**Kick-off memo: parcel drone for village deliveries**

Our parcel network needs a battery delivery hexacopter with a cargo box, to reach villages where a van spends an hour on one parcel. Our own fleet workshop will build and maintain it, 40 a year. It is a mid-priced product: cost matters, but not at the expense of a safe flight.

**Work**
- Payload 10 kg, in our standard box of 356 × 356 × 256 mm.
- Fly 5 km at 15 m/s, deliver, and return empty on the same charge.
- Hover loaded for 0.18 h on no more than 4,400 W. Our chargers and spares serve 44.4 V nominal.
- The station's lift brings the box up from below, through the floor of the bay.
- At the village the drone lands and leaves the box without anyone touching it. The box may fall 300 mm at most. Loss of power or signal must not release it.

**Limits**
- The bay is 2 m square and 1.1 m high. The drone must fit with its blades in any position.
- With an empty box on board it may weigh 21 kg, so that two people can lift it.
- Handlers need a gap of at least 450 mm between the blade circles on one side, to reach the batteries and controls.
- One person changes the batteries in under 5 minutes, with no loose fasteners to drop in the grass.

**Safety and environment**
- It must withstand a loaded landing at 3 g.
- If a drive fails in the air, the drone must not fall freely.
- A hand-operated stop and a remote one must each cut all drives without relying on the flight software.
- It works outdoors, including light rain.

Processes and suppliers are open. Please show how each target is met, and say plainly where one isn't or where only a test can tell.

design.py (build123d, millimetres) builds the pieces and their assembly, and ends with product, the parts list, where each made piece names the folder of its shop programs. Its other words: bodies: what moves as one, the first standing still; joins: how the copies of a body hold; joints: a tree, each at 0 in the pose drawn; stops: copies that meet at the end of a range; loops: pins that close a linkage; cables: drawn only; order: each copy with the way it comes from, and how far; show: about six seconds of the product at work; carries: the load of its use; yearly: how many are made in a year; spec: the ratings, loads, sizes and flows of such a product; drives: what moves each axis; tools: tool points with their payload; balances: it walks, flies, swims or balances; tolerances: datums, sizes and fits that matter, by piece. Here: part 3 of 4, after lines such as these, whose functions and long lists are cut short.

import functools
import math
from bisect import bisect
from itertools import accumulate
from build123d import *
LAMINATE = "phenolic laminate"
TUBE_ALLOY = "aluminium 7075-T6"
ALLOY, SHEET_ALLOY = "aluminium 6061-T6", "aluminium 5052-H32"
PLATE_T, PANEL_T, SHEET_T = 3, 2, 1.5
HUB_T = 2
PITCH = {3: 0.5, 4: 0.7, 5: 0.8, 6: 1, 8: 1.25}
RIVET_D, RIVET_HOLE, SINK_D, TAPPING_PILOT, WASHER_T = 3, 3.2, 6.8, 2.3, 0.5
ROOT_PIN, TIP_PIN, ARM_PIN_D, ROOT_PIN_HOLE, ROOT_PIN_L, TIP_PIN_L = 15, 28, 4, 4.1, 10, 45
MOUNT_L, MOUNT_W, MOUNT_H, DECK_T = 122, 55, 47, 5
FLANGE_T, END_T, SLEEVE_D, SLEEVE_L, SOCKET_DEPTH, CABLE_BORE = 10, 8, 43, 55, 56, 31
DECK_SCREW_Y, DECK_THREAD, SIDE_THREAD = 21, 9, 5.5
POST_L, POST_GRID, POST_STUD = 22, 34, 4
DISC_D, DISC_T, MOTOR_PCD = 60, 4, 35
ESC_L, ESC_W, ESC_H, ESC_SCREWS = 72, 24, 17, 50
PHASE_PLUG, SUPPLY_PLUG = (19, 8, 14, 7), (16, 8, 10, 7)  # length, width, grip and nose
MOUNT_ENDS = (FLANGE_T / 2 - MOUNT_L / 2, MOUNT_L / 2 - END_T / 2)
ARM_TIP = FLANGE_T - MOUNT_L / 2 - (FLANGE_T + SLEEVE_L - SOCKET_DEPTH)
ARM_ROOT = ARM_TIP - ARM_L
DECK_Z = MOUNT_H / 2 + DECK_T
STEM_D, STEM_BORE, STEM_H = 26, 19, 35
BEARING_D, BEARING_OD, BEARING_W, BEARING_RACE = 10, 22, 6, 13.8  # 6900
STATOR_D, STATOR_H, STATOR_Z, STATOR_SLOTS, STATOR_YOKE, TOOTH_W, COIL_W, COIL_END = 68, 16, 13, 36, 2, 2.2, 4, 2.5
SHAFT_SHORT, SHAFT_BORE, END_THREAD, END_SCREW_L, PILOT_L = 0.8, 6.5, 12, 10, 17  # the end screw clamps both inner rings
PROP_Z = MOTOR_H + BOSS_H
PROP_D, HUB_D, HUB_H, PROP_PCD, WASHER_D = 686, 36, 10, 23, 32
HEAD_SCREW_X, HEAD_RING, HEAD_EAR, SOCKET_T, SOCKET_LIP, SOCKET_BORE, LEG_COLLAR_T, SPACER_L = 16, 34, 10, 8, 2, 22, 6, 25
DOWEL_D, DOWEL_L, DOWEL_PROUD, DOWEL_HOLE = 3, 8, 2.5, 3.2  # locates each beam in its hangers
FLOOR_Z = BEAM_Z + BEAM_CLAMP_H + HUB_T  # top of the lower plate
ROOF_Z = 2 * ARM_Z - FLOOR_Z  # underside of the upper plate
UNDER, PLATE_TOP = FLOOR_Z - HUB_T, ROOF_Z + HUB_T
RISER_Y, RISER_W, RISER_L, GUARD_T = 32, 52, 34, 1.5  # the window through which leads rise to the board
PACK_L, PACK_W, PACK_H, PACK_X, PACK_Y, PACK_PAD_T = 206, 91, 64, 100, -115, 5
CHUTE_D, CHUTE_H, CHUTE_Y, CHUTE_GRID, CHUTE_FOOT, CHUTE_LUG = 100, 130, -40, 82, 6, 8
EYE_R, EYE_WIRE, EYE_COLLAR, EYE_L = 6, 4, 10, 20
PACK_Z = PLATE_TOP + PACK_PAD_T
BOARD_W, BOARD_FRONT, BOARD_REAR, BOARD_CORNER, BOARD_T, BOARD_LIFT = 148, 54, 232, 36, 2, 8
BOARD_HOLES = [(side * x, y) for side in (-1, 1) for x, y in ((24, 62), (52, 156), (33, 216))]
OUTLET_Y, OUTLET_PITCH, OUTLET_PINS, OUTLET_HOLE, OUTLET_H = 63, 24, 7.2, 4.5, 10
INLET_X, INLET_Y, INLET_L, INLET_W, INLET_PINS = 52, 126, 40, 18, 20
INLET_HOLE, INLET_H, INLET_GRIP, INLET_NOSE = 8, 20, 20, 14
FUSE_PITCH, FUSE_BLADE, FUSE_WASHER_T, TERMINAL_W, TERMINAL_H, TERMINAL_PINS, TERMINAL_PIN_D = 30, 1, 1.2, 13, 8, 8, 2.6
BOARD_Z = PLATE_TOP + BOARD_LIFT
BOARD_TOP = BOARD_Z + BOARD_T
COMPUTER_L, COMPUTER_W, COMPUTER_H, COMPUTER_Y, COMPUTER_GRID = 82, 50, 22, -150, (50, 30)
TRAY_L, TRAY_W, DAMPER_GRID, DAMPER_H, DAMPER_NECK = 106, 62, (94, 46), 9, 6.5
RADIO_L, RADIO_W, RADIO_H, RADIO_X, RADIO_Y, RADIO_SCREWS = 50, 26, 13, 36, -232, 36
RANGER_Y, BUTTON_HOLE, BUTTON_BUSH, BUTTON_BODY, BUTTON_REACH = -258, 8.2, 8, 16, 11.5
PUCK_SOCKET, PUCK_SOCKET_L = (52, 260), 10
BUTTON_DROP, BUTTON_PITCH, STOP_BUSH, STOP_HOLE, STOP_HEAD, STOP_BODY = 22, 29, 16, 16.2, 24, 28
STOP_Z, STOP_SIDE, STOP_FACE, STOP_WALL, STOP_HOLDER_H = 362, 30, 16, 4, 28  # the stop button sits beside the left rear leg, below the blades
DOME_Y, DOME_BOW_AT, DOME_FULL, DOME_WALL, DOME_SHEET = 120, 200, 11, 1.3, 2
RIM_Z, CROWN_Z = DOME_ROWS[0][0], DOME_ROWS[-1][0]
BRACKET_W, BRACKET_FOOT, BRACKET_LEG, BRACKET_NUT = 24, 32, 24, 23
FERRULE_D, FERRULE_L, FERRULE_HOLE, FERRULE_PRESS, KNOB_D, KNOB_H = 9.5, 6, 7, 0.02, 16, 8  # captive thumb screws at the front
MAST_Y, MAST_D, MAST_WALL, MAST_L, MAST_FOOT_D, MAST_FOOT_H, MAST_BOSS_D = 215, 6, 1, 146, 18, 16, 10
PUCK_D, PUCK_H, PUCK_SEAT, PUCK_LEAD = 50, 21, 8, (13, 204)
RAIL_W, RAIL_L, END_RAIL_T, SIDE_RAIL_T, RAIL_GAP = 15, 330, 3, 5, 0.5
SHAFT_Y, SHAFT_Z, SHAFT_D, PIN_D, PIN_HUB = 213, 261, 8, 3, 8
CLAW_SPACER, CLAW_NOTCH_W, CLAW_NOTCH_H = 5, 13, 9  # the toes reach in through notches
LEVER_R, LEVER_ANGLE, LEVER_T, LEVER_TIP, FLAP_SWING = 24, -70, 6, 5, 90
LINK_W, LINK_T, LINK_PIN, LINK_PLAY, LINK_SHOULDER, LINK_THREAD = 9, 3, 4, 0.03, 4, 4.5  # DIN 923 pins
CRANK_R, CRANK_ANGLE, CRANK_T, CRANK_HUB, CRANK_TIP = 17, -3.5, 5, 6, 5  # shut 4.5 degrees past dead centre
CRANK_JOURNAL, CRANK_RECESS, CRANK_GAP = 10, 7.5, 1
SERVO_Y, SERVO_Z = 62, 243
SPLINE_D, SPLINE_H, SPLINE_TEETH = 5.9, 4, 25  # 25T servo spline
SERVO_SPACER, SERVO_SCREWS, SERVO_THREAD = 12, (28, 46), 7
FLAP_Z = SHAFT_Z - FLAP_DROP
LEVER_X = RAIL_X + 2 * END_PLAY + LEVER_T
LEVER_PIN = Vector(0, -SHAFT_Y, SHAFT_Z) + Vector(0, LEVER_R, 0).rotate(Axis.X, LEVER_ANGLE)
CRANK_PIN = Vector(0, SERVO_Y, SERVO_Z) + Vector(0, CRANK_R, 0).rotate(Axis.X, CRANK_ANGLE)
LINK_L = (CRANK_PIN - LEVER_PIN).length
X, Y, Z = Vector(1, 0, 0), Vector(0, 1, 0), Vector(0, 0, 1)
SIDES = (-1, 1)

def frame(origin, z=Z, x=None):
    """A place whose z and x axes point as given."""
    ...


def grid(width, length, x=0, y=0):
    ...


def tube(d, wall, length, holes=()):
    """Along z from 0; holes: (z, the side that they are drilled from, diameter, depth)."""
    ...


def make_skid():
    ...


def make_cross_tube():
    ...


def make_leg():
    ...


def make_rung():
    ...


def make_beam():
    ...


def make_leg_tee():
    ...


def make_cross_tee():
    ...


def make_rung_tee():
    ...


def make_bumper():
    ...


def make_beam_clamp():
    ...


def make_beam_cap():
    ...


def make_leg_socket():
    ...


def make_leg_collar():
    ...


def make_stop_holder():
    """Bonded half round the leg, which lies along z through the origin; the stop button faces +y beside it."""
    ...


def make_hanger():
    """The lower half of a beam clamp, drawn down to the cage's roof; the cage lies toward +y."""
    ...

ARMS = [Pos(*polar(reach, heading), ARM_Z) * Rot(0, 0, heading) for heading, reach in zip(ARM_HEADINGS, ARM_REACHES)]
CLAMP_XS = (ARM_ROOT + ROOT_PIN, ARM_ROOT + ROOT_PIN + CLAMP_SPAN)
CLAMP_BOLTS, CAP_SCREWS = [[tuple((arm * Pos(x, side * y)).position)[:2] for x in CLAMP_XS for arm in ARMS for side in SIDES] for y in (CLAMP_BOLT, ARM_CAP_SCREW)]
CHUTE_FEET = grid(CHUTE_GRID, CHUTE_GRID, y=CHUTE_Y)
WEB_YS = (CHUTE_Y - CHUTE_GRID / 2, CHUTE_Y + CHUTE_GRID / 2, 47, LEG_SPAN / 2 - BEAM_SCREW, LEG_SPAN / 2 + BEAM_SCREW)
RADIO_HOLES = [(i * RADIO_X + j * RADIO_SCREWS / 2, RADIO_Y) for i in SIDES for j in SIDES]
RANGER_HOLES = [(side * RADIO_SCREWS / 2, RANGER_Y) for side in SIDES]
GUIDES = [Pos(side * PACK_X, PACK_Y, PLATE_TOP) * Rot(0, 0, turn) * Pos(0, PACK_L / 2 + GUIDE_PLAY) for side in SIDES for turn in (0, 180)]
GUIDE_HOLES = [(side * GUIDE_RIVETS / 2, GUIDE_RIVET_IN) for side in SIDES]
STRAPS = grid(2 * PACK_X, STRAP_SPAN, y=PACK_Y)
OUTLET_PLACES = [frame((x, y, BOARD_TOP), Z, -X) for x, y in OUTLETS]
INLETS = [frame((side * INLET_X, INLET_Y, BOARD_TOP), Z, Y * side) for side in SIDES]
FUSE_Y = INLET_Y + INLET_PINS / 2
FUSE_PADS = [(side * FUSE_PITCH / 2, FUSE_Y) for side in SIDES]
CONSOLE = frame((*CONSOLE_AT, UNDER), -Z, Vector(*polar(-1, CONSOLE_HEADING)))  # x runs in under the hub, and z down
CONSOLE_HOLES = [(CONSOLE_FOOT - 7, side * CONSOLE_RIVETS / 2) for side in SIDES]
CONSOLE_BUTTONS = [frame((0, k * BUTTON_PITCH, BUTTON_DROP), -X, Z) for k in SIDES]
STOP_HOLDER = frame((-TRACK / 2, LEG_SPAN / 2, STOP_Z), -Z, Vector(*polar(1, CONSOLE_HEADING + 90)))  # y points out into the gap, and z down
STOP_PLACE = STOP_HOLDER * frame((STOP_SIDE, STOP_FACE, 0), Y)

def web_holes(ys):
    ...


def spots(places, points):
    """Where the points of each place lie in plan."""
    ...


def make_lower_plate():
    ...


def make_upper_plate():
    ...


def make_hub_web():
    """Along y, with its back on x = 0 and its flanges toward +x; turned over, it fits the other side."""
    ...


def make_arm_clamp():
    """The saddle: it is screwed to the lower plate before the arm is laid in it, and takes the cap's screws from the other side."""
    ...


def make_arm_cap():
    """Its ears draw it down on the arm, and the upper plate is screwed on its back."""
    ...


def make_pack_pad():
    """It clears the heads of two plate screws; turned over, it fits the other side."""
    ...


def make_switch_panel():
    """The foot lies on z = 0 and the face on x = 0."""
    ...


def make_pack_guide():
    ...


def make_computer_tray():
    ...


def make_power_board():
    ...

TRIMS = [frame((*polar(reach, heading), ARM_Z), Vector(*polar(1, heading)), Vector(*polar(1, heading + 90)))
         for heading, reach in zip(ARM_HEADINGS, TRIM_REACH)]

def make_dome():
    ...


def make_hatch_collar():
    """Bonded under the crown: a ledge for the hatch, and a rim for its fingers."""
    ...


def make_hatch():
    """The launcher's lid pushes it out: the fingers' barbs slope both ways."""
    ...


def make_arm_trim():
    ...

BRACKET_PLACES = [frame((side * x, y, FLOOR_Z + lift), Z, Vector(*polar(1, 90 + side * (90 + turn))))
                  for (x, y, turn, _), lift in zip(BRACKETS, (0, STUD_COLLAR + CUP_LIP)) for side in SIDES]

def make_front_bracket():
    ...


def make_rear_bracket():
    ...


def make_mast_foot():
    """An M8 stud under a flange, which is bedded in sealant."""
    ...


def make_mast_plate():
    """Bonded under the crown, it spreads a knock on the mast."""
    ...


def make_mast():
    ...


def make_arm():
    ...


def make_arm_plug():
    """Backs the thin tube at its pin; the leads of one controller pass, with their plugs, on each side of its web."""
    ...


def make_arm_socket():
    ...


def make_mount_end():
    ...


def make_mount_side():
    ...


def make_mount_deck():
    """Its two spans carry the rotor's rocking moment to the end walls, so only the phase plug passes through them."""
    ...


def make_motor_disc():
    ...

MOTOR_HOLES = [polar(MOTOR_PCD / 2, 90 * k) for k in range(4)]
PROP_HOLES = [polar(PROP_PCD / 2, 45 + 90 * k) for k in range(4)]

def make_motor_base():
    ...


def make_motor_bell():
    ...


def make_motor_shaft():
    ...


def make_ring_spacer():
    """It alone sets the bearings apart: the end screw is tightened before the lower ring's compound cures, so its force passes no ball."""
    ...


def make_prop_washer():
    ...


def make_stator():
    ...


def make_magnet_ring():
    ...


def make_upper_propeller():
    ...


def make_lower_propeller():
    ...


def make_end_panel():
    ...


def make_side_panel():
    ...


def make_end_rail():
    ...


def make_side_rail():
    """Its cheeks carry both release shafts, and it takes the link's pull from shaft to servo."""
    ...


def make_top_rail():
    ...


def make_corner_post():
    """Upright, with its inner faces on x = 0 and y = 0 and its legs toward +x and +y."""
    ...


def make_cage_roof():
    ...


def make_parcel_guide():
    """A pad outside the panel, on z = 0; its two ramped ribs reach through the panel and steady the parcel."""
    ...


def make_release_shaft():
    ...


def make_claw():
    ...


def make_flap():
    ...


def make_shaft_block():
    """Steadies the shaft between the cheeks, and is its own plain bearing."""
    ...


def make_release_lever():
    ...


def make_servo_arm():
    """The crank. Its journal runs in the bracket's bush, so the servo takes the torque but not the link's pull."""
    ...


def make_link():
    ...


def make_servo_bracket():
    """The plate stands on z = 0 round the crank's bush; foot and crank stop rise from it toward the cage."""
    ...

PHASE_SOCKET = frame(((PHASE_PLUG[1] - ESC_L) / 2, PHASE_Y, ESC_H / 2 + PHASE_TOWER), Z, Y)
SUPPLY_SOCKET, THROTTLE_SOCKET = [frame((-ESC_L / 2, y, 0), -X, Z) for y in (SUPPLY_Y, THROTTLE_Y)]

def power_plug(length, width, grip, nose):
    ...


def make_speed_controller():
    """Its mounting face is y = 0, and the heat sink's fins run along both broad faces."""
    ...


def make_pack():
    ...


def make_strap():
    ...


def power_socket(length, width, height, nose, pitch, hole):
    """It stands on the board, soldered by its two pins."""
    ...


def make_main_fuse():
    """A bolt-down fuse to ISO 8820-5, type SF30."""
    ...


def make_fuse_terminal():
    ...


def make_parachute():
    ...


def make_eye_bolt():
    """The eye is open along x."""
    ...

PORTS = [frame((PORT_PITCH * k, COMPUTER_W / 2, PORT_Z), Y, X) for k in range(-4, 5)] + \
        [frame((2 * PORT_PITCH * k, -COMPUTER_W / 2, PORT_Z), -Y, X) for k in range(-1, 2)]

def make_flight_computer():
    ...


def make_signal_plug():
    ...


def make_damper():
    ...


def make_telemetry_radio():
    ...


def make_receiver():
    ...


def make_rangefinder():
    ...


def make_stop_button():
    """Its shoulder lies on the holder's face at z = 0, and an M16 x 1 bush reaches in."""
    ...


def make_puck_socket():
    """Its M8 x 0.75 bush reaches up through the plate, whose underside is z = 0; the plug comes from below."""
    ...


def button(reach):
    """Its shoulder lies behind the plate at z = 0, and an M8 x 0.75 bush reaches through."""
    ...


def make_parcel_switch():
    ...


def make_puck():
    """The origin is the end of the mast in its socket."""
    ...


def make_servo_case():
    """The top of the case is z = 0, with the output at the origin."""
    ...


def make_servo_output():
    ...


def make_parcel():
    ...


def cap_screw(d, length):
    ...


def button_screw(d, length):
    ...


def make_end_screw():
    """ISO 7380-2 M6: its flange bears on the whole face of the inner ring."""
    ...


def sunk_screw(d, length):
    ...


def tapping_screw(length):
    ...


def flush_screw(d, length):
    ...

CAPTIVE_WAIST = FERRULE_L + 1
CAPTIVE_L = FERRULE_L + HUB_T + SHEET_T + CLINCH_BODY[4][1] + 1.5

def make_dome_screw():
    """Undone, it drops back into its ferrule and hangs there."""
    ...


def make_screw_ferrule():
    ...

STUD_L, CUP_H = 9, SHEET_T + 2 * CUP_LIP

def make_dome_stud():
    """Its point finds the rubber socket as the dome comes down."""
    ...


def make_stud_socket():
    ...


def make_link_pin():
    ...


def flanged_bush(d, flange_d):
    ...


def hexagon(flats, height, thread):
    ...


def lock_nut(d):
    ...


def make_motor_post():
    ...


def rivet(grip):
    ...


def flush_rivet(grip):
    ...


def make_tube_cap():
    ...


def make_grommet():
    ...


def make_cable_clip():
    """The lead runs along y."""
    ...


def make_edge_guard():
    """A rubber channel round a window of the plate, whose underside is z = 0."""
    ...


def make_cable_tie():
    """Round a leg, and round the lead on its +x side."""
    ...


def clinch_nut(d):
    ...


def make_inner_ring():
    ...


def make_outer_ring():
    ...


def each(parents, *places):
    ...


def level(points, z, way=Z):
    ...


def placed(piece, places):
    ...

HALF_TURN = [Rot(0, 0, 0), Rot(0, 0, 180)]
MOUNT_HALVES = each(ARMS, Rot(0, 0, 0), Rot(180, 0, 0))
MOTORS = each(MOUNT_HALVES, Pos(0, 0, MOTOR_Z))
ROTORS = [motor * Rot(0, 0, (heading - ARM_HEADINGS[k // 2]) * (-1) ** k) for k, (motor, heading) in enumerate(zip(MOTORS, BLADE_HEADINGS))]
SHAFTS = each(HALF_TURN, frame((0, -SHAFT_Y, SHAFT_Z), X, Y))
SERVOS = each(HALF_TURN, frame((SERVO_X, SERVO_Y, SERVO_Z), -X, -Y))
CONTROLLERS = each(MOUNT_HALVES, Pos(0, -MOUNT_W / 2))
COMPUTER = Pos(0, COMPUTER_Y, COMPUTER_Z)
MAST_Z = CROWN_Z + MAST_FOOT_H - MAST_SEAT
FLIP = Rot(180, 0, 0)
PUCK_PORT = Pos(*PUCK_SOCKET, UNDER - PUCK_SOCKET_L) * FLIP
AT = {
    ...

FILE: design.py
    "Plate screw": level(CLAMP_BOLTS + web_holes(WEB_YS[:3]), UNDER, -Z) + level(CAP_SCREWS + web_holes(WEB_YS[2:]), PLATE_TOP),
    "Edge guard": [Pos(0, RISER_Y, ROOF_Z)],
    "Power board": [Pos(0, 0, BOARD_Z)],
    "Board spacer": level(BOARD_HOLES, PLATE_TOP),
    "Board screw": level(BOARD_HOLES, BOARD_TOP),
    "Board nut": level(BOARD_HOLES, ROOF_Z, -Z),
    "Supply socket": OUTLET_PLACES,
    "Fuse terminal": level(FUSE_PADS, BOARD_TOP),
    "Main fuse": [Pos(0, FUSE_Y, BOARD_TOP + TERMINAL_H)],
    "Fuse washer": level(FUSE_PADS, BOARD_TOP + TERMINAL_H + FUSE_BLADE),
    "Fuse screw": level(FUSE_PADS, BOARD_TOP + TERMINAL_H + FUSE_BLADE + FUSE_WASHER_T),
    "Damper": level(grid(*DAMPER_GRID, y=COMPUTER_Y), FLOOR_Z),
    "Computer tray": [COMPUTER * Pos(0, 0, -PANEL_T)],
    "Flight computer": [COMPUTER],
    "Computer screw": each([COMPUTER], *level(grid(*COMPUTER_GRID), -PANEL_T, -Z)),
    "Signal plug": each([COMPUTER], *PORTS),
    "Telemetry radio": [Pos(-RADIO_X, RADIO_Y, FLOOR_Z)],
    "Receiver": [Pos(RADIO_X, RADIO_Y, FLOOR_Z)],
    "Radio screw": level(RADIO_HOLES, UNDER, -Z),
    "Rangefinder": [Pos(0, RANGER_Y, UNDER)],
    "Rangefinder screw": level(RANGER_HOLES, FLOOR_Z),
    "Puck socket": level([PUCK_SOCKET], UNDER),
    "Puck plug": [PUCK_PORT],
    "Switch panel": [CONSOLE],
    "Arming button": [CONSOLE * CONSOLE_BUTTONS[0] * Pos(0, 0, -SHEET_T)],
    "Stop holder": [STOP_HOLDER],
    "Stop button": [STOP_PLACE],
    "Stop nut": [STOP_PLACE * Pos(0, 0, -STOP_WALL) * FLIP],
    "Load button": [CONSOLE * CONSOLE_BUTTONS[1] * Pos(0, 0, -SHEET_T)],
    "Hub rivet": each([CONSOLE], *level(CONSOLE_HOLES, -HUB_T, -Z)) + each(GUIDES, *level(GUIDE_HOLES, -HUB_T, -Z)),
    "Pack socket": INLETS,
    "Pack plug": each(INLETS, Pos(0, 0, INLET_H)),
    "Pack guide": GUIDES,
    "Pack pad": [frame((-PACK_X, PACK_Y, PACK_Z), -Z, -X), Pos(PACK_X, PACK_Y, PLATE_TOP)],
    "Pack": level([(side * PACK_X, PACK_Y) for side in SIDES], PACK_Z),
    "Strap": level(STRAPS, PACK_Z),
    "Parachute": [Pos(0, CHUTE_Y, PLATE_TOP)],
    "Eye bolt": [frame((x, y, PLATE_TOP + CHUTE_LUG), Z, (x, y - CHUTE_Y)) for x, y in CHUTE_FEET],
    "Parachute nut": level(CHUTE_FEET, ROOF_Z - SHEET_T, -Z),

    "Arm": each(ARMS, frame(X * ARM_ROOT, X, Z)),
    "Arm plug": each(ARMS, frame(X * CLAMP_XS[0], X, Z), frame(X * (ARM_TIP - TIP_PIN), X, Z)),
    "Arm socket": each(ARMS, frame(X * (FLANGE_T - MOUNT_L / 2), -X, Y)),
    "Tip pin": each(ARMS, Pos(ARM_TIP - TIP_PIN, 0, -TIP_PIN_L / 2)),
    "Mount end": each(ARMS, frame(X * (MOUNT_L / 2 - END_T), X, Y)),
    "Mount side": each(MOUNT_HALVES, frame(Y * -MOUNT_W / 2, -Y, X)),
    "Side screw": each(MOUNT_HALVES, *[frame((x, -MOUNT_W / 2 - PANEL_T, 0), -Y) for x in MOUNT_ENDS]),
    "Speed controller": CONTROLLERS,
    "Supply plug": each(CONTROLLERS, SUPPLY_SOCKET) + each(OUTLET_PLACES, Pos(0, 0, OUTLET_H)),
    "Throttle plug": each(CONTROLLERS, THROTTLE_SOCKET),
    "Phase plug": each(CONTROLLERS, PHASE_SOCKET),
    "Controller screw": each(MOUNT_HALVES, *[frame((side * ESC_SCREWS / 2, -MOUNT_W / 2 - PANEL_T, 0), -Y) for side in SIDES]),
    "Mount deck": each(MOUNT_HALVES, Pos(0, 0, MOUNT_H / 2)),
    "Mount screw": each(MOUNT_HALVES, *[Pos(x, side * DECK_SCREW_Y, DECK_Z) for x in MOUNT_ENDS for side in SIDES]),
    "Motor post": each(MOUNT_HALVES, *level(grid(POST_GRID, POST_GRID), DECK_Z)),
    "Post screw": each(MOUNT_HALVES, *level(grid(POST_GRID, POST_GRID), MOUNT_H / 2, -Z)),
    "Motor disc": each(MOTORS, Pos(0, 0, -DISC_T)),
    "Motor screw": each(MOTORS, *level(MOTOR_HOLES, -DISC_T, -Z)),
    "Motor base": MOTORS,
    "Stator": each(MOTORS, Pos(0, 0, STATOR_Z)),
    "Outer ring": each(MOTORS, Pos(0, 0, 0), Pos(0, 0, STEM_H - BEARING_W)),
    "Inner ring": each(MOTORS, Pos(0, 0, 0), Pos(0, 0, STEM_H - BEARING_W)),
    "Motor bell": ROTORS,
    "Magnet ring": each(ROTORS, Pos(0, 0, STATOR_Z + STATOR_H / 2)),
    "Motor shaft": ROTORS,
    "Ring spacer": each(ROTORS, Pos(0, 0, BEARING_W)),
    "End screw": each(ROTORS, FLIP),
    "Upper propeller": each(ROTORS[::2], Pos(0, 0, PROP_Z + HUB_H / 2)),
    "Lower propeller": each(ROTORS[1::2], Pos(0, 0, PROP_Z + HUB_H / 2) * FLIP),
    "Prop washer": each(ROTORS, Pos(0, 0, PROP_Z + HUB_H)),
    "Prop screw": each(ROTORS, *level(PROP_HOLES, PROP_Z + HUB_H + PLATE_T)),

    "Dome": [Pos(0, 0, 0)],
    "Arm trim": TRIMS,
    "Front bracket": BRACKET_PLACES[:2],
    "Rear bracket": BRACKET_PLACES[2:],
    "Bracket nut": each(BRACKET_PLACES[:2], Pos(BRACKET_NUT, 0, SHEET_T)),
    "Screw ferrule": each(BRACKET_PLACES[:2], Pos(BRACKET_NUT, 0, -HUB_T) * FLIP),
    "Dome screw": each(BRACKET_PLACES[:2], Pos(BRACKET_NUT, 0, -HUB_T - FERRULE_L) * FLIP),
    "Stud socket": each(BRACKET_PLACES[2:], Pos(BRACKET_NUT, 0)),
    "Dome stud": level(spots(BRACKET_PLACES[2:], [(BRACKET_NUT, 0)]), FLOOR_Z),
    "Stud nut": level(spots(BRACKET_PLACES[2:], [(BRACKET_NUT, 0)]), UNDER, -Z),
    "Hatch collar": [Pos(0, 0, 0)],
    "Hatch": [Pos(0, 0, 0)],
    "Mast foot": [Pos(0, MAST_Y, CROWN_Z)],
    "Mast plate": [Pos(0, 0, CROWN_Z - DOME_WALL - PANEL_T)],
    "Mast nut": level([(0, MAST_Y)], CROWN_Z - DOME_WALL - PANEL_T, -Z),
    "Grommet": [Pos(*PUCK_LEAD, CROWN_Z)],
    "Mast": [Pos(0, MAST_Y, MAST_Z)],
    "Antenna puck": [Pos(0, MAST_Y, MAST_Z + MAST_L)],
}

if __name__ == "__main__":
    assembly = Compound(children=[
        *placed(make_skid(), AT["Skid"]),  # Skid
        *placed(make_cross_tube(), AT["Cross tube"]),  # Cross tube
        *placed(make_cross_tee(), AT["Cross tee"]),  # Cross tee
        *placed(tapping_screw(6.5), AT["Tee screw"]),  # Tee screw
        *placed(make_leg_tee(), AT["Leg tee"]),  # Leg tee
        *placed(make_leg(), AT["Leg"]),  # Leg
        *placed(make_rung_tee(), AT["Rung tee"]),  # Rung tee
        *placed(make_rung(), AT["Rung"]),  # Rung
        *placed(make_bumper(), AT["Bumper"]),  # Bumper
        *placed(make_leg_collar(), AT["Leg collar"]),  # Leg collar
        *placed(tube(7, 1.35, SPACER_L), AT["Leg spacer"]),  # Leg spacer
        *placed(make_leg_socket(), AT["Leg socket"]),  # Leg socket
        *placed(make_beam_clamp(), AT["Beam clamp"]),  # Beam clamp
        *placed(make_beam(), AT["Beam"]),  # Beam
        *placed(make_tube_cap(), AT["Tube cap"]),  # Tube cap
        *placed(make_beam_cap(), AT["Beam cap"]),  # Beam cap
        *placed(cap_screw(4, 65), AT["Leg screw"]),  # Leg screw
        *placed(make_hanger(), AT["Hanger"]),  # Hanger
        *placed(tube(DOWEL_D, 0.6, DOWEL_L), AT["Dowel"]),  # Dowel
        *placed(cap_screw(4, 40), AT["Hanger screw"]),  # Hanger screw
        *placed(clinch_nut(4), AT["Hanger nut"]),  # Hanger nut
        *placed(cap_screw(4, 35), AT["Web screw"]),  # Web screw
        *placed(make_cable_tie(), AT["Cable tie"]),  # Cable tie
        *placed(button_screw(4, 12), AT["Roof screw"]),  # Roof screw
        *placed(make_cage_roof(), AT["Cage roof"]),  # Cage roof
        *placed(make_top_rail(), AT["Top rail"]),  # Top rail
        *placed(rivet(PLATE_T + SHEET_T), AT["Roof rivet"]),  # Roof rivet
        *placed(make_end_panel(), AT["End panel"]),  # End panel
        *placed(make_side_panel(), AT["Side panel"]),  # Side panel
        *placed(make_end_rail(), AT["End rail"]),  # End rail
        *placed(make_side_rail(), AT["Side rail"]),  # Side rail
        *placed(flush_rivet(PANEL_T + END_RAIL_T), AT["Low rivet"]),  # Low rivet
        *placed(flush_rivet(PANEL_T + SIDE_RAIL_T), AT["Side rivet"]),  # Side rivet
        *placed(make_corner_post(), AT["Corner post"]),  # Corner post
        *placed(rivet(PANEL_T + SHEET_T), AT["Panel rivet"]),  # Panel rivet
        *placed(make_parcel_guide(), AT["Parcel guide"]),  # Parcel guide
        *placed(tapping_screw(9.5), AT["Guide screw"]),  # Guide screw
        *placed(make_parcel_switch(), AT["Parcel switch"]),  # Parcel switch
        *placed(hexagon(13, 4, 8), AT["Switch nut"]),  # Switch nut
        *placed(make_parcel(), AT["Parcel"]),  # Parcel
        *placed(make_release_shaft(), AT["Release shaft"]),  # Release shaft
        *placed(make_claw(), AT["Claw"]),  # Claw
        *placed(tube(12, 1.9, CLAW_SPACER), AT["Claw spacer"]),  # Claw spacer
        *placed(make_release_lever(), AT["Release lever"]),  # Release lever
        *placed(tube(PIN_D, 0.6, 2 * PIN_HUB), AT["Spring pin"]),  # Spring pin
        *placed(make_shaft_block(), AT["Shaft block"]),  # Shaft block
        *placed(flanged_bush(SHAFT_D, 15), AT["Shaft bush"]),  # Shaft bush
        *placed(flush_screw(2.9, 13), AT["Block screw"]),  # Block screw
        *placed(make_flap(), AT["Flap"]),  # Flap
        *placed(sunk_screw(3, 10), AT["Flap screw"]),  # Flap screw
        *placed(make_link(), AT["Link"]),  # Link
        *placed(make_link_pin(), AT["Link pin"]),  # Link pin
        *placed(make_servo_bracket(), AT["Servo bracket"]),  # Servo bracket
        *placed(flanged_bush(CRANK_JOURNAL, 18), AT["Crank bush"]),  # Crank bush
        *placed(flush_screw(3, 12), AT["Bracket screw"]),  # Bracket screw
        *placed(make_servo_case(), AT["Servo case"]),  # Servo case
        *placed(make_servo_output(), AT["Servo output"]),  # Servo output
        *placed(make_servo_arm(), AT["Servo arm"]),  # Servo arm
        *placed(tube(7, 1.9, WASHER_T), AT["Servo arm washer"]),  # Servo arm washer
        *placed(button_screw(3, 6), AT["Servo arm screw"]),  # Servo arm screw
        *placed(tube(6, 1.4, SERVO_SPACER), AT["Servo spacer"]),  # Servo spacer
        *placed(cap_screw(3, 20), AT["Servo screw"]),  # Servo screw
        *placed(make_cable_clip(), AT["Cable clip"]),  # Cable clip
        *placed(make_lower_plate(), AT["Lower plate"]),  # Lower plate
        *placed(make_upper_plate(), AT["Upper plate"]),  # Upper plate
        *placed(make_hub_web(), AT["Hub web"]),  # Hub web
        *placed(clinch_nut(4), AT["Web nut"]),  # Web nut
        *placed(make_arm_clamp(), AT["Arm clamp"]),  # Arm clamp
        *placed(tube(ARM_PIN_D, 0.8, ROOT_PIN_L), AT["Root pin"]),  # Root pin
        *placed(make_arm_cap(), AT["Arm cap"]),  # Arm cap
        *placed(cap_screw(4, 20), AT["Clamp screw"]),  # Clamp screw
        *placed(button_screw(4, 10), AT["Plate screw"]),  # Plate screw
        *placed(make_edge_guard(), AT["Edge guard"]),  # Edge guard
        *placed(make_power_board(), AT["Power board"]),  # Power board
        *placed(tube(6, 1.4, BOARD_LIFT), AT["Board spacer"]),  # Board spacer
        *placed(cap_screw(3, 16), AT["Board screw"]),  # Board screw
        *placed(clinch_nut(3), AT["Board nut"]),  # Board nut
        *placed(power_socket(*SUPPLY_PLUG[:2], OUTLET_H, SUPPLY_PLUG[3], OUTLET_PINS, OUTLET_HOLE), AT["Supply socket"]),  # Supply socket
        *placed(make_fuse_terminal(), AT["Fuse terminal"]),  # Fuse terminal
        *placed(make_main_fuse(), AT["Main fuse"]),  # Main fuse
        *placed(tube(11, 2.85, FUSE_WASHER_T), AT["Fuse washer"]),  # Fuse washer
        *placed(button_screw(5, 8), AT["Fuse screw"]),  # Fuse screw
        *placed(make_damper(), AT["Damper"]),  # Damper
        *placed(make_computer_tray(), AT["Computer tray"]),  # Computer tray
        *placed(make_flight_computer(), AT["Flight computer"]),  # Flight computer
        *placed(button_screw(3, 6), AT["Computer screw"]),  # Computer screw
        *placed(make_signal_plug(), AT["Signal plug"]),  # Signal plug
        *placed(make_telemetry_radio(), AT["Telemetry radio"]),  # Telemetry radio
        *placed(make_receiver(), AT["Receiver"]),  # Receiver
        *placed(button_screw(3, 6), AT["Radio screw"]),  # Radio screw
        *placed(make_rangefinder(), AT["Rangefinder"]),  # Rangefinder
        *placed(button_screw(3, 6), AT["Rangefinder screw"]),  # Rangefinder screw
        *placed(make_puck_socket(), AT["Puck socket"]),  # Puck socket
        *placed(make_signal_plug(), AT["Puck plug"]),  # Puck plug
        *placed(make_switch_panel(), AT["Switch panel"]),  # Switch panel
        *placed(button(BUTTON_REACH), AT["Arming button"]),  # Arming button
        *placed(make_stop_holder(), AT["Stop holder"]),  # Stop holder
        *placed(make_stop_button(), AT["Stop button"]),  # Stop button
        *placed(hexagon(19, 4, STOP_BUSH), AT["Stop nut"]),  # Stop nut
        *placed(button(BUTTON_REACH), AT["Load button"]),  # Load button
        *placed(rivet(HUB_T + SHEET_T), AT["Hub rivet"]),  # Hub rivet
        *placed(power_socket(INLET_L, INLET_W, INLET_H, INLET_NOSE, INLET_PINS, INLET_HOLE), AT["Pack socket"]),  # Pack socket
        *placed(power_plug(INLET_L, INLET_W, INLET_GRIP, INLET_NOSE), AT["Pack plug"]),  # Pack plug
        *placed(make_pack_pad(), AT["Pack pad"]),  # Pack pad
        *placed(make_pack_guide(), AT["Pack guide"]),  # Pack guide
        *placed(make_pack(), AT["Pack"]),  # Pack
        *placed(make_strap(), AT["Strap"]),  # Strap
        *placed(make_parachute(), AT["Parachute"]),  # Parachute
        *placed(make_eye_bolt(), AT["Eye bolt"]),  # Eye bolt
        *placed(lock_nut(5), AT["Parachute nut"]),  # Parachute nut
        *placed(make_arm(), AT["Arm"]),  # Arm
        *placed(make_arm_plug(), AT["Arm plug"]),  # Arm plug
        *placed(make_arm_socket(), AT["Arm socket"]),  # Arm socket
        *placed(tube(ARM_PIN_D, 0.8, TIP_PIN_L), AT["Tip pin"]),  # Tip pin
        *placed(make_mount_end(), AT["Mount end"]),  # Mount end
        *placed(make_mount_side(), AT["Mount side"]),  # Mount side
        *placed(button_screw(3, 6), AT["Side screw"]),  # Side screw
        *placed(make_speed_controller(), AT["Speed controller"]),  # Speed controller
        *placed(power_plug(*SUPPLY_PLUG), AT["Supply plug"]),  # Supply plug
        *placed(make_signal_plug(), AT["Throttle plug"]),  # Throttle plug
        *placed(power_plug(*PHASE_PLUG), AT["Phase plug"]),  # Phase plug
        *placed(button_screw(3, 6), AT["Controller screw"]),  # Controller screw
        *placed(make_mount_deck(), AT["Mount deck"]),  # Mount deck
        *placed(button_screw(3, 10), AT["Mount screw"]),  # Mount screw
        *placed(make_motor_post(), AT["Motor post"]),  # Motor post
        *placed(cap_screw(3, 10), AT["Post screw"]),  # Post screw
        *placed(make_motor_disc(), AT["Motor disc"]),  # Motor disc
        *placed(cap_screw(4, 10), AT["Motor screw"]),  # Motor screw
        *placed(make_motor_base(), AT["Motor base"]),  # Motor base
        *placed(make_stator(), AT["Stator"]),  # Stator
        *placed(make_outer_ring(), AT["Outer ring"]),  # Outer ring
        *placed(make_inner_ring(), AT["Inner ring"]),  # Inner ring
        *placed(make_motor_bell(), AT["Motor bell"]),  # Motor bell
        *placed(make_magnet_ring(), AT["Magnet ring"]),  # Magnet ring
        *placed(make_motor_shaft(), AT["Motor shaft"]),  # Motor shaft
        *placed(make_ring_spacer(), AT["Ring spacer"]),  # Ring spacer
        *placed(make_end_screw(), AT["End screw"]),  # End screw
        *placed(make_upper_propeller(), AT["Upper propeller"]),  # Upper propeller
        *placed(make_lower_propeller(), AT["Lower propeller"]),  # Lower propeller
        *placed(make_prop_washer(), AT["Prop washer"]),  # Prop washer
        *placed(cap_screw(3, 20), AT["Prop screw"]),  # Prop screw
        *placed(make_dome(), AT["Dome"]),  # Dome
        *placed(make_arm_trim(), AT["Arm trim"]),  # Arm trim
        *placed(make_front_bracket(), AT["Front bracket"]),  # Front bracket
        *placed(make_rear_bracket(), AT["Rear bracket"]),  # Rear bracket
        *placed(clinch_nut(4), AT["Bracket nut"]),  # Bracket nut
        *placed(make_screw_ferrule(), AT["Screw ferrule"]),  # Screw ferrule
        *placed(make_dome_screw(), AT["Dome screw"]),  # Dome screw
        *placed(make_stud_socket(), AT["Stud socket"]),  # Stud socket
        *placed(make_dome_stud(), AT["Dome stud"]),  # Dome stud
        *placed(lock_nut(4), AT["Stud nut"]),  # Stud nut
        *placed(make_hatch_collar(), AT["Hatch collar"]),  # Hatch collar
        *placed(make_hatch(), AT["Hatch"]),  # Hatch
        *placed(make_mast_foot(), AT["Mast foot"]),  # Mast foot
        *placed(make_mast_plate(), AT["Mast plate"]),  # Mast plate
        *placed(hexagon(13, 4, 8), AT["Mast nut"]),  # Mast nut
        *placed(make_grommet(), AT["Grommet"]),  # Grommet
        *placed(make_mast(), AT["Mast"]),  # Mast
        *placed(make_puck(), AT["Antenna puck"]),  # Antenna puck
    ])


# ---------------------------------------------------------------- the product

def copies(name, part=0, parts=1):
    """The names of a piece's copies, or of one of several equal shares of them."""
    count = len(AT[name]) // parts
    return [f"{name}-{k + 1}" for k in range(part * count, (part + 1) * count)]


def place_of(copy):
    name, number = copy.rsplit("-", 1)
    return AT[name][int(number) - 1]


def toward(at, way):
    return [round(v, 6) for v in (at * Pos(way)).position - at.position]


def put(names, way=Z, travel=30):
    """Steps that bring copies in from a direction given in their own coordinates; those that come the same way go in together."""
    steps = {}
    for copy in names:
        steps.setdefault(tuple(toward(place_of(copy), way)), []).append(copy)
    return [{"put": together, "from": list(direction), "travel": travel} for direction, together in steps.items()]


def group(name, steps, way=None, travel=60):
    return [{"group": name, "steps": steps}, {"put": ["@" + name], **({"from": list(way), "travel": travel} if way else {})}]


def pairs(first, second, how):
    """Joins each copy of the longer list to its own copy of the shorter one."""
    return [[copy, second[k * len(second) // len(first)], how] for k, copy in enumerate(first)]


def made(material, finish, *names):
    return {name: {"folder": name.lower().replace(" ", "_"), "material": material, "finish": finish} for name in names}


def standard(size, *names, finish="blackened steel", material="stainless steel 304"):
    return {name: {"bought": size, "finish": finish, "material": material} for name in names}


def unit(name, grams, finish, material, threads=(), **more):
    return {"bought": name, "grams": grams, "finish": finish, "material": material, **({"threads": list(threads)} if threads else {}), **more}


def thread(start, run, d=3, male=False):
    return {"male": male, "d": d, "pitch": PITCH[d], "from": list(Vector(start)), "to": list(Vector(start) + run)}


CARBON, SATIN, BLACK = "#1d1e20 plastic", "#202124 paint", "black anodised"
MOTOR_KIT = "frameless outrunner motor 6816, 36N42P, 130 rpm/V, 50 V 48 A"
SERVO = "sealed metal-gear bus servo with angle feedback, standard case, 350:1, 12 V 2.3 A, 4 N m"
PIECES = {
    **made(TUBE_ALLOY, SATIN, "Skid", "Cross tube", "Leg", "Rung", "Beam", "Arm", "Mast"),
    **made(LAMINATE, CARBON, "Computer tray", "Mount side", "Cage roof", "End panel", "Side panel", "Flap", "Mast plate"),
    **made(ALLOY, BLACK, "Lower plate", "Upper plate", "Leg collar", "Leg socket", "Beam clamp", "Beam cap", "Hanger", "Arm clamp", "Arm cap", "Arm socket", "Mount end",
           "Motor base", "Motor bell", "Prop washer", "Top rail", "End rail", "Side rail", "Pack guide", "Release lever", "Link", "Servo bracket", "Servo arm", "Mount deck"),
    **made(ALLOY, "aluminium", "Motor disc", "Claw", "Mast foot", "Ring spacer"),
    **made(SHEET_ALLOY, BLACK, "Corner post", "Front bracket", "Rear bracket", "Hub web", "Switch panel"),
    **made("aluminium 7075-T6", "aluminium", "Release shaft"),
    **made("stainless steel 303", "stainless steel", "Motor shaft"),
    **made("PA12", "black plastic", "Cross tee", "Leg tee", "Rung tee", "Stop holder", "Arm plug", "Arm trim"),
    **made("PA12", "white plastic", "Hatch", "Hatch collar"),
    **made("PA12", "#c8202c plastic", "Parcel guide"),
    **made("acetal (POM)", "black plastic", "Shaft block"),
    **made("foam", "black rubber", "Bumper", "Pack pad"),
    **made("ASA", "white plastic", "Dome"),
    **made("FR4", "green plastic", "Power board"),
    **standard("ISO7380 M3x6", "Side screw", "Controller screw", "Servo arm screw", "Computer screw", "Radio screw", "Rangefinder screw"),
    **standard("ISO7380 M3x10", "Mount screw"),
    **standard("ISO7380 M4x10", "Plate screw"),
    **standard("ISO7380 M4x12", "Roof screw"),
    **standard("ISO7380 M5x8", "Fuse screw"),
    **standard("ISO4762 M3x10", "Post screw"),
    **standard("ISO4762 M3x16", "Board screw"),
    **standard("ISO4762 M3x20", "Prop screw", "Servo screw"),
    **standard("ISO4762 M4x10", "Motor screw"),
    **standard("ISO4762 M4x20", "Clamp screw"),
    **standard("ISO4762 M4x35", "Web screw"),
    **standard("ISO4762 M4x40", "Hanger screw"),
    **standard("ISO4762 M4x65", "Leg screw"),
    **standard("ISO10642 M3x10", "Flap screw"),
    **standard("TAPPING 2.9x6.5", "Tee screw"),
    **standard("TAPPING 2.9x9.5", "Guide screw"),
    **standard("ISO7089 M3", "Servo arm washer"),
    **standard("ISO10511 M4", "Stud nut"),
    **standard("ISO7040 M5", "Parachute nut"),
    **standard("ISO4035 M8", "Mast nut"),
    **standard("CLINCH M3", "Board nut", finish="stainless steel"),
    **standard("CLINCH M4", "Bracket nut", "Hanger nut", "Web nut", finish="stainless steel"),
    **standard("RIVET 3x3.5", "Panel rivet", "Hub rivet", finish=BLACK, material=SHEET_ALLOY),
    **standard("RIVET 3x4.5", "Roof rivet", finish=BLACK, material=SHEET_ALLOY),
    **standard("BEARING 6900", "Outer ring", "Inner ring", finish="steel", material="bearing steel 100Cr6"),
    **standard("ISO4035 M8x0.75", "Switch nut"),
    **{name: unit(f"sealed {kind}, 30 V 0.4 A, M8 bush", 4, "black plastic", "PA6", [{**thread((0, 0, 0), Z * BUTTON_BUSH, 8, male=True), "pitch": 0.75}])
       for name, kind in (("Parcel switch", "plunger switch, closes after 1 of its 10 of travel"), ("Arming button", "push switch"), ("Load button", "push switch"))},
    "Stop button": unit("sealed latching mushroom stop switch, breaks when pressed, 30 V 1 A, with 12 V lamp, M16 bush", 14, "#d01818 plastic", "PA6",
                        [{"male": True, "d": STOP_BUSH, "pitch": 1, "from": [0, 0, 0], "to": [0, 0, -10]}]),

    "Stop nut": unit("plastic panel nut M16 x 1", 0.6, "black plastic", "PA6", [{"male": False, "d": STOP_BUSH, "pitch": 1, "from": [0, 0, 0], "to": [0, 0, 4]}]),
    "Puck socket": unit("keyed latching signal socket, M8 bush", 3, "black plastic", "PA6", [{**thread((0, 0, 0), Z * BUTTON_BUSH, 8, male=True), "pitch": 0.75}]),
    "Low rivet": unit("countersunk rivet 3 x 8", 0.2, BLACK, SHEET_ALLOY, set=True),
    "Side rivet": unit("countersunk rivet 3 x 10", 0.25, BLACK, SHEET_ALLOY, set=True),
    "Block screw": unit("countersunk tapping screw ISO 7050 ST2.9 x 13", 0.55, "blackened steel", "stainless steel 304",
                        [{"male": True, "d": 2.9, "pitch": -1.1, "from": [0, 0, -1.5], "to": [0, 0, -13]}]),
    "Bracket screw": unit("countersunk screw ISO 7046 M3 x 12", 0.65, "blackened steel", "stainless steel 304", [thread(Z * -1.5, Z * -10.5, male=True)]),
    "Eye bolt": unit("collar eye bolt M5 x 20, breaks at 5 kN", 8, "stainless steel", "stainless steel 316", [thread((0, 0, 0), Z * -EYE_L, 5, male=True)]),
    "Fuse washer": unit("conical spring washer DIN 6796 5", 0.7, "stainless steel", "stainless spring steel 301"),
    "Root pin": unit("spring pin ISO 8752 4 x 10", 0.6, "stainless steel", "stainless spring steel 301"),
    "Tip pin": unit("spring pin ISO 8752 4 x 45", 2.8, "blackened steel", "stainless spring steel 301"),
    "Spring pin": unit("spring pin ISO 8752 3 x 16", 0.55, "stainless steel", "stainless spring steel 301"),
    "Dowel": unit("spring pin ISO 8752 3 x 8", 0.3, "stainless steel", "stainless spring steel 301"),
    "Link pin": unit("shoulder screw DIN 923 M3, shoulder 4 x 4", 1.2, "stainless steel", "stainless steel 304", [thread(Z * -LINK_SHOULDER, Z * -LINK_THREAD, male=True)]),
    "Shaft bush": unit("flanged polymer bush 8 x 10 x 6", 0.4, "black plastic", "PA6-GF30"),
    "Crank bush": unit("flanged polymer bush 10 x 12 x 6", 0.5, "black plastic", "PA6-GF30"),
    "Claw spacer": unit("nylon spacer 12 x 8.2 x 5", 0.35, "black plastic", "PA6"),
    "Servo spacer": unit("aluminium spacer 6 x 3.2 x 12", 0.65, BLACK, ALLOY),
    "Cable clip": unit("self-adhesive clip for a 3 lead", 0.5, "black plastic", "PA6"),
    "Dome screw": unit("captive thumb screw M4, with nylon knob", 3, "black plastic", "stainless steel 304", [thread(Z * -CAPTIVE_WAIST, Z * (CAPTIVE_WAIST - CAPTIVE_L), 4, male=True)]),
    "Screw ferrule": unit("press-in ferrule of a captive M4 screw", 1, "aluminium", "aluminium 7075-T6"),
    "Dome stud": unit("ball stud M4, ball 6", 3, "stainless steel", "stainless steel 304", [thread((0, 0, 0), Z * -STUD_L, 4, male=True)]),
    "Stud socket": unit("rubber socket for a 6 ball stud, lets go at 40 N", 0.4, "black rubber", "rubber EPDM"),
    "Edge guard": unit("rubber edge channel for 2 sheet", 1.8, "black rubber", "rubber EPDM"),
    "Cable tie": unit("cable tie 2.5 x 140", 0.3, "black plastic", "PA6", flexible=True),
    "Tube cap": unit("ribbed rubber end plug for 26 x 0.8 tube", 2.5, "black rubber", "rubber EPDM"),
    "Leg spacer": unit("aluminium spacer 7 x 4.3 x 25", 1.6, BLACK, ALLOY),
    "Board spacer": unit("nylon spacer 6 x 3.2 x 8", 0.2, "white plastic", "PA6"),
    "End screw": unit("flanged button head screw ISO 7380-2 M6 x 10", 4.2, "blackened steel", "stainless steel 304", [thread((0, 0, 0), Z * -END_SCREW_L, 6, male=True)]),
    "Motor post": unit("aluminium hex standoff M3 x 22, male-female", 1.4, BLACK, ALLOY, [thread((0, 0, 0), Z * 10), thread(Z * POST_L, Z * POST_STUD, male=True)]),
    "Stator": unit(MOTOR_KIT, 207, "copper", "copper"),  # 17.2 cm3 of iron, and 14.1 of coils that are 60% copper
    "Magnet ring": unit(MOTOR_KIT, 82, "steel", "mild steel S235"),
    "Upper propeller": unit("carbon propeller 27 x 8.8, clockwise", 92, "#4a4c50 plastic", "carbon fibre"),
    "Lower propeller": unit("carbon propeller 27 x 11, anticlockwise", 92, "#4a4c50 plastic", "carbon fibre"),
    "Speed controller": unit("brushless speed controller 12S, 50 V 80 A, opto-coupled, with heat sink and sockets", 70, BLACK, ALLOY, [thread(X * side * ESC_SCREWS / 2, Y * 6) for side in SIDES]),
    "Pack": unit("lithium polymer pack 6S, 22.2 V 22 Ah 25C, with protection board and thermistor", 2600, "#27457a plastic", "PVC"),
    "Strap": unit("hook-and-loop battery strap 25 x 400", 12, "black fabric", "fabric", flexible=True),
    "Pack socket": unit("anti-spark battery connector 60 V 300 A: board socket", 34, "yellow plastic", "PA6"),
    "Pack plug": unit("anti-spark battery plug 60 V 300 A", 30, "yellow plastic", "PA6"),
    "Supply socket": unit("keyed two-pole power connector 60 V 60 A: board socket", 3.5, "yellow plastic", "PA6"),
    "Supply plug": unit("keyed two-pole power plug 60 V 60 A", 4, "yellow plastic", "PA6"),
    "Phase plug": unit("keyed three-pole motor plug 60 V 60 A", 4, "#e8541e plastic", "PA6"),
    "Main fuse": unit("bolt-down fuse 58 V 200 A, holes at 30", 5, "#8a4fa0 plastic", "PA6"),
    "Fuse terminal": unit("tinned brass solder terminal M5, four pins, 300 A", 10.5, "tin", "brass C360", [thread(Z * TERMINAL_H, Z * (1 - TERMINAL_H), 5)]),
    "Flight computer": unit("flight computer 5 V 3 W, two inertial units and barometer", 85, "#55585e paint", ALLOY, [thread((x, y, 0), Z * 6) for x, y in grid(*COMPUTER_GRID)]),
    **{name: unit("keyed latching signal plug", 0.4, "white plastic", "PA6") for name in ("Signal plug", "Throttle plug", "Puck plug")},
    "Damper": unit("rubber damper ball for 6.5 holes", 1, "blue rubber", "silicone"),
    "Grommet": unit("split rubber grommet for a 10 hole and a 2.5 lead", 0.5, "black rubber", "rubber EPDM"),
    "Telemetry radio": unit("telemetry radio 900 MHz, 5 V 2 W, with whip", 32, "black plastic", "ABS", [thread(X * side * RADIO_SCREWS / 2, Z * 6) for side in SIDES]),
    "Receiver": unit("control receiver 2.4 GHz, 5 V 0.5 W, with kill relay and whip", 20, "black plastic", "ABS", [thread(X * side * RADIO_SCREWS / 2, Z * 6) for side in SIDES]),
    "Rangefinder": unit("laser rangefinder 12 m, 5 V 0.6 W", 11, "black plastic", "ABS", [thread(X * side * RADIO_SCREWS / 2, Z * -6) for side in SIDES]),
    "Antenna puck": unit("satellite receiver and compass 5 V 0.4 W, with mast socket", 35, "white plastic", "ABS"),
    "Parachute": unit("gas-fired parachute launcher for 30 kg, with free-fall trigger, motor-stop contact and its own cell", 600, "#d8641e plastic", "PA6"),
    "Servo case": unit(SERVO, 66, "aluminium", ALLOY),
    "Servo output": unit(SERVO, 4, "steel", "steel C45", [thread(Z * SPLINE_H, Z * -7)]),
    "Parcel": unit("parcel box 356 x 356 x 256", 350, "white card", "card", prop=True),
}

ROTOR_NAMES = [f"{arm} {height} rotor" for arm in ("left", "right", "rear") for height in ("upper", "lower")]
ENDS = ("front", "rear")
PROPELLERS = [f"{height} propeller-{k + 1}" for k in range(3) for height in ("Upper", "Lower")]


def shares(names, part, parts):
    return [copy for name in names for copy in copies(name, part, parts)]


BODIES = {"frame": ["Lower plate-1"], "parcel": ["Parcel-1"]}
for k, name in enumerate(ROTOR_NAMES):
    BODIES[name] = [PROPELLERS[k], *shares(("Motor bell", "Magnet ring", "Motor shaft", "Inner ring", "Ring spacer", "End screw", "Prop washer", "Prop screw"), k, 6)]
for k, end in enumerate(ENDS):
    BODIES[f"{end} flap"] = shares(("Release shaft", "Claw", "Claw spacer", "Release lever", "Spring pin", "Flap", "Flap screw"), k, 2) + copies("Link pin", 2 * k, 4)
    BODIES[f"{end} crank"] = shares(("Servo output", "Servo arm", "Servo arm washer", "Servo arm screw"), k, 2) + copies("Link pin", 2 * k + 1, 4)
    BODIES[f"{end} link"] = copies("Link", k, 2)


def on_side(name, side):
    """The copies on the left (-1) or right (1) side."""
    return [copy for copy in copies(name) if place_of(copy).position.X * side > 0]


JOINS = [
    *pairs(copies("Leg tee"), copies("Skid"), "glue"), *pairs(copies("Cross tee"), copies("Skid"), "glue"),
    *pairs(copies("Cross tee")[::2] + copies("Cross tee")[1::2], copies("Cross tube"), "glue"),
    *pairs(copies("Rung tee"), copies("Rung"), "glue"), *pairs(copies("Bumper"), copies("Skid"), "press"),
    *pairs(copies("Tube cap"), copies("Beam"), "press"), *pairs(copies("Cable tie"), ["Leg-2"], "tie"), ["Stop holder-1", "Leg-2", "glue"],
    *[join for name in ("Leg tee", "Rung tee", "Leg collar", "Leg socket") for join in pairs(copies(name), copies("Leg"), "glue")],
    *pairs(copies("Dowel"), copies("Hanger"), "press"), *pairs(copies("Arm socket"), copies("Arm"), "glue"), *pairs(copies("Arm plug"), copies("Arm"), "glue"),
    *pairs(copies("Stator"), copies("Motor base"), "glue"), *pairs(copies("Magnet ring"), copies("Motor bell"), "glue"),
    *pairs(copies("Outer ring"), copies("Motor base"), "glue"), *pairs(copies("Motor shaft"), copies("Motor bell"), "press"),
    *pairs(copies("Root pin"), copies("Arm clamp", 0, 2), "press"), *pairs(copies("Tip pin"), copies("Arm socket"), "press"),
    *pairs(copies("Hanger nut") + copies("Screw ferrule"), copies("Lower plate"), "press"), *pairs(copies("Board nut"), copies("Upper plate"), "press"),
    *[join for side in SIDES for join in pairs(on_side("Web nut", side), on_side("Hub web", side), "press")],
    *pairs(copies("Low rivet"), copies("End rail"), "stake"), *pairs(copies("Side rivet"), copies("Side rail"), "stake"),
    *pairs(copies("Shaft bush"), copies("Side rail"), "press"), *pairs(copies("Crank bush"), copies("Servo bracket"), "press"),
    *pairs(copies("Spring pin"), copies("Release shaft"), "press"), *pairs(copies("Cable clip"), copies("Corner post")[2::-2], "glue"),
    *pairs(copies("Damper"), copies("Lower plate"), "snap"), *pairs(copies("Damper"), copies("Computer tray"), "snap"),
    *pairs(copies("Signal plug"), copies("Flight computer"), "press"), *pairs(copies("Pack plug"), copies("Pack socket"), "press"),
    *[join for name in ("Throttle plug", "Phase plug") for join in pairs(copies(name), copies("Speed controller"), "press")],
    *pairs(copies("Supply plug"), copies("Speed controller") + copies("Supply socket"), "press"), ["Puck plug-1", "Puck socket-1", "press"],
    *pairs(copies("Strap"), copies("Pack"), "tie"), *pairs(copies("Strap"), copies("Upper plate"), "tie"), *pairs(copies("Pack pad"), copies("Upper plate"), "glue"),
    *pairs(copies("Bracket nut"), copies("Front bracket"), "press"), *pairs(copies("Stud socket"), copies("Rear bracket"), "snap"),
    *pairs(copies("Stud socket"), copies("Dome stud"), "snap"), ["Edge guard-1", "Upper plate-1", "snap"], ["Hatch-1", "Hatch collar-1", "snap"],
    *pairs(copies("Front bracket") + copies("Rear bracket") + copies("Arm trim") + copies("Hatch collar"), copies("Dome"), "glue"),
    ["Grommet-1", "Dome-1", "snap"], ["Mast foot-1", "Dome-1", "glue"], ["Mast plate-1", "Dome-1", "glue"], ["Mast-1", "Mast foot-1", "glue"], ["Antenna puck-1", "Mast-1", "glue"],
    *pairs(copies("Pack socket") + copies("Supply socket") + copies("Fuse terminal"), copies("Power board"), "solder"),
]


def crank_swing():
    """How far the crank turns to open the flap by FLAP_SWING."""
    pin = Vector(0, -SHAFT_Y, SHAFT_Z) + Vector(0, LEVER_R, 0).rotate(Axis.X, LEVER_ANGLE - FLAP_SWING)
    line = pin - Vector(0, SERVO_Y, SERVO_Z)
    inner = math.degrees(math.acos((line.length ** 2 + CRANK_R ** 2 - LINK_L ** 2) / (2 * line.length * CRANK_R)))
    return round(math.degrees(math.atan2(line.Z, line.Y)) % 360 - inner - CRANK_ANGLE, 1)


OPEN = {f"{end} release": crank_swing() for end in ENDS}
JOINTS = [{"name": name, "type": "hinge", "on": "frame", "moves": name, "at": list((motor * Pos(0, 0, STEM_H / 2)).position), "axis": toward(motor, -Z)}
          for name, motor in zip(ROTOR_NAMES, MOTORS)]
LOOPS = []
for end, turn, servo, shaft in zip(ENDS, HALF_TURN, SERVOS, SHAFTS):
    across = toward(turn, X)
    JOINTS += [
        {"name": f"{end} release", "type": "hinge", "on": "frame", "moves": f"{end} crank", "at": list(servo.position), "axis": across, "range": [0, crank_swing()]},
        {"name": f"{end} link", "type": "hinge", "on": f"{end} crank", "moves": f"{end} link", "at": list((turn * Pos(CRANK_PIN + X * (LEVER_X + LINK_SHOULDER / 2))).position), "axis": across},
        {"name": f"{end} flap", "type": "hinge", "on": "frame", "moves": f"{end} flap", "at": list(shaft.position), "axis": toward(turn, -X)},
    ]
    LOOPS.append({"between": [f"{end} link", f"{end} flap"], "at": list((turn * Pos(LEVER_PIN + X * (LEVER_X + LINK_SHOULDER / 2))).position), "axis": across})
JOINTS.append({"name": "drop", "type": "slide", "on": "frame", "moves": "parcel", "at": [0, 0, FLAP_Z], "axis": [0, 0, -1], "range": [0, FLAP_Z],
               "after": OPEN, "loose": True})

# 130 rpm/V is 0.073 N m/A: a loaded hover takes 22 A for 1.6 N m, the winding bears 33 A for 2.4, full thrust takes 2.9 at 4,700 rpm, and 48 A give 3.5.
DRIVES = [{"joint": name, "by": [f"Stator-{k + 1}", f"Magnet ring-{k + 1}"], "rated": 2.4, "peak": 3.5, "speed": 4700 * 6, "brake": False} for k, name in enumerate(ROTOR_NAMES)]
# Shut, 10 kg pull each link with 110 N and hold the crank on its stop without current; opening, the servo brakes 2.6 N m as the parcel slips off.
# Its rating holds for the stroke of a second, not for running on
DRIVES += [{"joint": f"{end} release", "by": [f"Servo case-{k + 1}", f"Servo output-{k + 1}"], "rated": 2.7, "peak": 4, "speed": 270, "brake": False} for k, end in enumerate(ENDS)]


def gear_side(k):
    some = lambda name: copies(name, k, 2)
    return [*put(some("Rung")), *put(some("Rung tee"), -Z), *put(some("Leg"), Z, 320), *put(some("Leg tee"), -Z), *put(some("Skid"), Z, 540),
            *put(some("Leg collar"), -Z, 50), *put(some("Leg spacer")), *put(some("Leg socket"), -Z), *put(copies("Beam clamp")[4 * k:4 * k + 4], -Y)]


def cross_frame(k):
    return [*put(copies("Cross tube", k, 2)), *put(copies("Cross tee")[k::2], -Z)]


def release_shaft(k):
    """Built on the bench, one piece at a time, each pinned as it arrives."""
    claws, pins, ends = copies("Claw", k, 2), copies("Spring pin", k, 2), zip(SIDES, copies("Shaft block", k, 2), copies("Claw spacer", k, 2))
    steps = [*put(copies("Release shaft", k, 2)), *put(claws[1:2], -Z, 210), *put(pins[1:2], Z, 25)]
    for side, block, spacer in ends:
        steps += [*put([block], Z * side, 70), *put([claws[1 + side]], Z * side, 35), *put([pins[1 + side]], Z, 25), *put([spacer])]
    return steps


def servo_set(k):
    some = lambda name: copies(name, k, 2)
    return [*put(some("Servo bracket")), *put(some("Crank bush")), *put(some("Servo arm"), -Z), *put(some("Servo spacer"), -Z),
            {"put": some("Servo case") + some("Servo output"), "from": toward(SERVOS[k], -Z), "travel": 40}, *put(some("Servo screw")),
            *put(some("Servo arm washer")), *put(some("Servo arm screw")), *put(some("Link"), -Z), *put(copies("Link pin", 2 * k + 1, 4))]


def cage():
    steps = [*puts("Cage roof"), *put(copies("Top rail"), Y), *puts("Roof rivet"), *put(copies("End panel") + copies("Side panel"), -Z),
             *put(copies("Corner post"), Vector(-1, -1, 0).normalized()), *puts("Panel rivet", "End rail", "Low rivet", "Cable clip", "Parcel guide", "Guide screw"),
             *put(copies("Parcel switch"), -Z), *put(copies("Switch nut")[:1])]
    for k, end in enumerate(ENDS):
        steps += group(f"{end} shaft", release_shaft(k), -Z, 80)
    steps += puts("Block screw")
    for k, turn in enumerate(HALF_TURN):
        steps += group(f"side rail {k + 1}", put(copies("Side rail", k, 2)) + put(copies("Shaft bush", k, 2)), toward(turn, X))
    steps += puts("Side rivet", "Release lever") + put(copies("Spring pin")[3::4], Z, 25)
    for k, (end, turn) in enumerate(zip(ENDS, HALF_TURN)):
        steps += group(f"{end} servo", servo_set(k), toward(turn, X)) + put(copies("Link pin", 2 * k, 4)) + put(copies("Bracket screw", k, 2))
    flaps = [{"put": [flap], "path": [[0, 0, 10], toward(turn, Y * 60), [0, 0, -80]]} for flap, turn in zip(copies("Flap"), HALF_TURN)]
    screws = [{"put": copies("Flap screw", k, 2), "path": [[0, 0, 15], toward(turn, Y * 60), [0, 0, -80]]} for k, turn in enumerate(HALF_TURN)]
    return steps + flaps + screws


def motor(k):
    some = lambda name: copies(name, k, 6)
    rings, out = list(zip(some("Outer ring"), some("Inner ring"))), toward(MOTORS[k], Z)
    return [*put(some("Motor base")), {"put": list(rings[1]), "from": out, "travel": 15}, *put(some("Stator")),
            *group(f"bell {k + 1}", [*put(some("Motor bell")), *put(some("Magnet ring"), -Z), *put(some("Motor shaft"), Z, 60)], out),
            *put(some("Ring spacer"), -Z, 40), {"put": list(rings[0]), "from": toward(MOTORS[k], -Z), "travel": 15}, *put(some("End screw"))]


def motor_stand(k):
    some = lambda name: copies(name, k, 6)
    return [*put(some("Motor disc")), *put(some("Motor post"), -Z), *group(f"motor {k + 1}", motor(k), toward(MOTORS[k], Z)),
            *put(some("Motor screw")), *put(some("Mount deck"), -Z), *put(some("Post screw"))]


def arm(k):
    some, plugs = lambda name: copies(name, k, 3), copies("Arm plug", k, 3)
    steps = [*put(some("Arm")), *put(plugs[:1], -Z), *put(plugs[1:], Z, 50), *put(some("Arm socket"), -Z, 70), *put(some("Tip pin"), Z, 60)]
    for n in (2 * k, 2 * k + 1):
        side = [*put(copies("Mount side", n, 6)), *put(copies("Speed controller", n, 6), Y), *put(copies("Controller screw", n, 6)),
                *put(copies("Supply plug", n, 12)), *put(copies("Throttle plug", n, 6)), *put(copies("Phase plug", n, 6))]
        steps += group(f"mount side {n + 1}", side, toward(MOUNT_HALVES[n], -Y))
    steps += [*put(some("Mount end")), *put(some("Side screw"))]
    for n in (2 * k, 2 * k + 1):
        steps += [*group(f"motor stand {n + 1}", motor_stand(n), toward(MOTORS[n], Z)), *put(copies("Mount screw", n, 6))]
    return steps


def puts(*names):
    return [step for name in names for step in put(copies(name))]


def lower_hub():
    computer = [*puts("Computer tray", "Flight computer", "Computer screw"), *put(copies("Damper"), -Z)]
    steps = [*puts("Lower plate"), *put(copies("Hanger nut") + copies("Screw ferrule"), Z, 10), *puts("Dome stud", "Stud nut"), *put(copies("Arm clamp"), -Y)]
    for side in SIDES:
        steps += group(f"web {side + 2}", put(on_side("Hub web", side)) + put(on_side("Web nut", side), Z, 4), Z)
    return [*steps, *put(copies("Plate screw", 0, 2)), *puts("Root pin", "Switch panel"), *put(copies("Hub rivet")[:2]),
            *put(copies("Arming button") + copies("Load button") + copies("Puck socket"), -Z), *put(copies("Switch nut")[1:]),
            *group("computer", computer, Z), *put(copies("Signal plug"), Z, 12), *puts("Telemetry radio", "Receiver", "Radio screw"), *put(copies("Rangefinder"), -Z), *puts("Rangefinder screw")]


def clamped_arm(k):
    """Its pin finds the hole in the tube, and both caps are screwed down before the arm is let go."""
    screws = copies("Clamp screw", k, 6) + copies("Clamp screw", k + 3, 6)
    return [*group(f"arm {k + 1}", arm(k), Z), *put(copies("Arm cap")[k::3], Y), *put(screws)]


def upper_hub():
    plate = [*puts("Upper plate", "Board nut", "Edge guard", "Pack guide"), *put(copies("Hub rivet")[2:]), {"put": copies("Pack pad"), "from": [0, 0, 1], "travel": 30}]
    return [*group("upper plate", plate, Z), *put(copies("Plate screw", 1, 2)), *puts("Parachute"), *put(copies("Eye bolt"), Z, 160), *put(copies("Parachute nut"), Z, 12),
            *puts("Board spacer"), *group("board", puts("Power board", "Pack socket", "Supply socket", "Fuse terminal"), Z),
            *puts("Board screw", "Main fuse", "Fuse washer", "Fuse screw"), *put(copies("Supply plug", 1, 2))]


def dome():
    steps = put(copies("Dome")) + put(copies("Arm trim"), -Y, 50)
    for bracket, nut in zip(copies("Front bracket") + copies("Rear bracket"), copies("Bracket nut") + copies("Stud socket")):
        steps += group(bracket.lower(), put([bracket]) + put([nut], Z if nut in copies("Bracket nut") else -Z, 6), toward(place_of(bracket), X))
    return steps + put(copies("Mast plate") + copies("Hatch collar"), -Z) + puts("Hatch", "Grommet", "Mast foot", "Mast nut", "Mast", "Antenna puck")


# Metal screws that have no lock nut go in with thread locker; those of the fuse go in dry, on their spring washers.
# To change packs: undo the two captive screws, pull the puck's plug under the tail, and lift the dome off its studs.
ORDER = [
    *group("front cross tube", cross_frame(0)), *group("left gear", gear_side(0), Y, 200), *group("right gear", gear_side(1), Y, 200),
    *group("rear cross tube", cross_frame(1), Y, 200), *puts("Tee screw"),
    *put(copies("Stop holder"), Y), *puts("Stop button", "Stop nut"),
    *put(copies("Bumper")[::2], -Z, 100), *put(copies("Bumper")[1::2], Z, 100),
    *put(copies("Beam"), Y), *put(copies("Beam cap")[:8], Y), *put(copies("Leg screw"), Z, 75), *puts("Tube cap"),
    *put(copies("Beam clamp")[8:], Y), *group("lower hub", lower_hub(), Z),
    *[step for k in range(4) for step in (*group(f"hanger {k + 1}", put(copies("Hanger", k, 4)) + put(copies("Dowel", k, 4)), -Z), *put(copies("Hanger screw", k, 4), Z, 50))],
    *put(copies("Beam cap")[8:], Y), *put(copies("Web screw"), Z, 45), *[step for k in range(3) for step in clamped_arm(k)], *upper_hub(),
    {"group": "cage", "steps": cage()}, {"put": ["@cage"], "path": [[0, 0, -20], [0, -650, 0]]}, *put(copies("Roof screw"), Z, 300),
    {"put": copies("Cable tie"), "in_place": "tied"}, *put(copies("Pack"), Z, 150), {"put": copies("Strap"), "in_place": "threaded"}, *puts("Pack plug"),
    *group("dome", dome(), Z, 230), *puts("Dome screw", "Puck plug"),
    *put(copies("Upper propeller")), *put(copies("Lower propeller"), -Z), *puts("Prop washer", "Prop screw"),
    # With the rotors stopped and both flaps driven open, the station's lift raises the parcel into the cage; the load button shuts the flaps under it.
    *put(copies("Parcel"), -Z, 290),
]
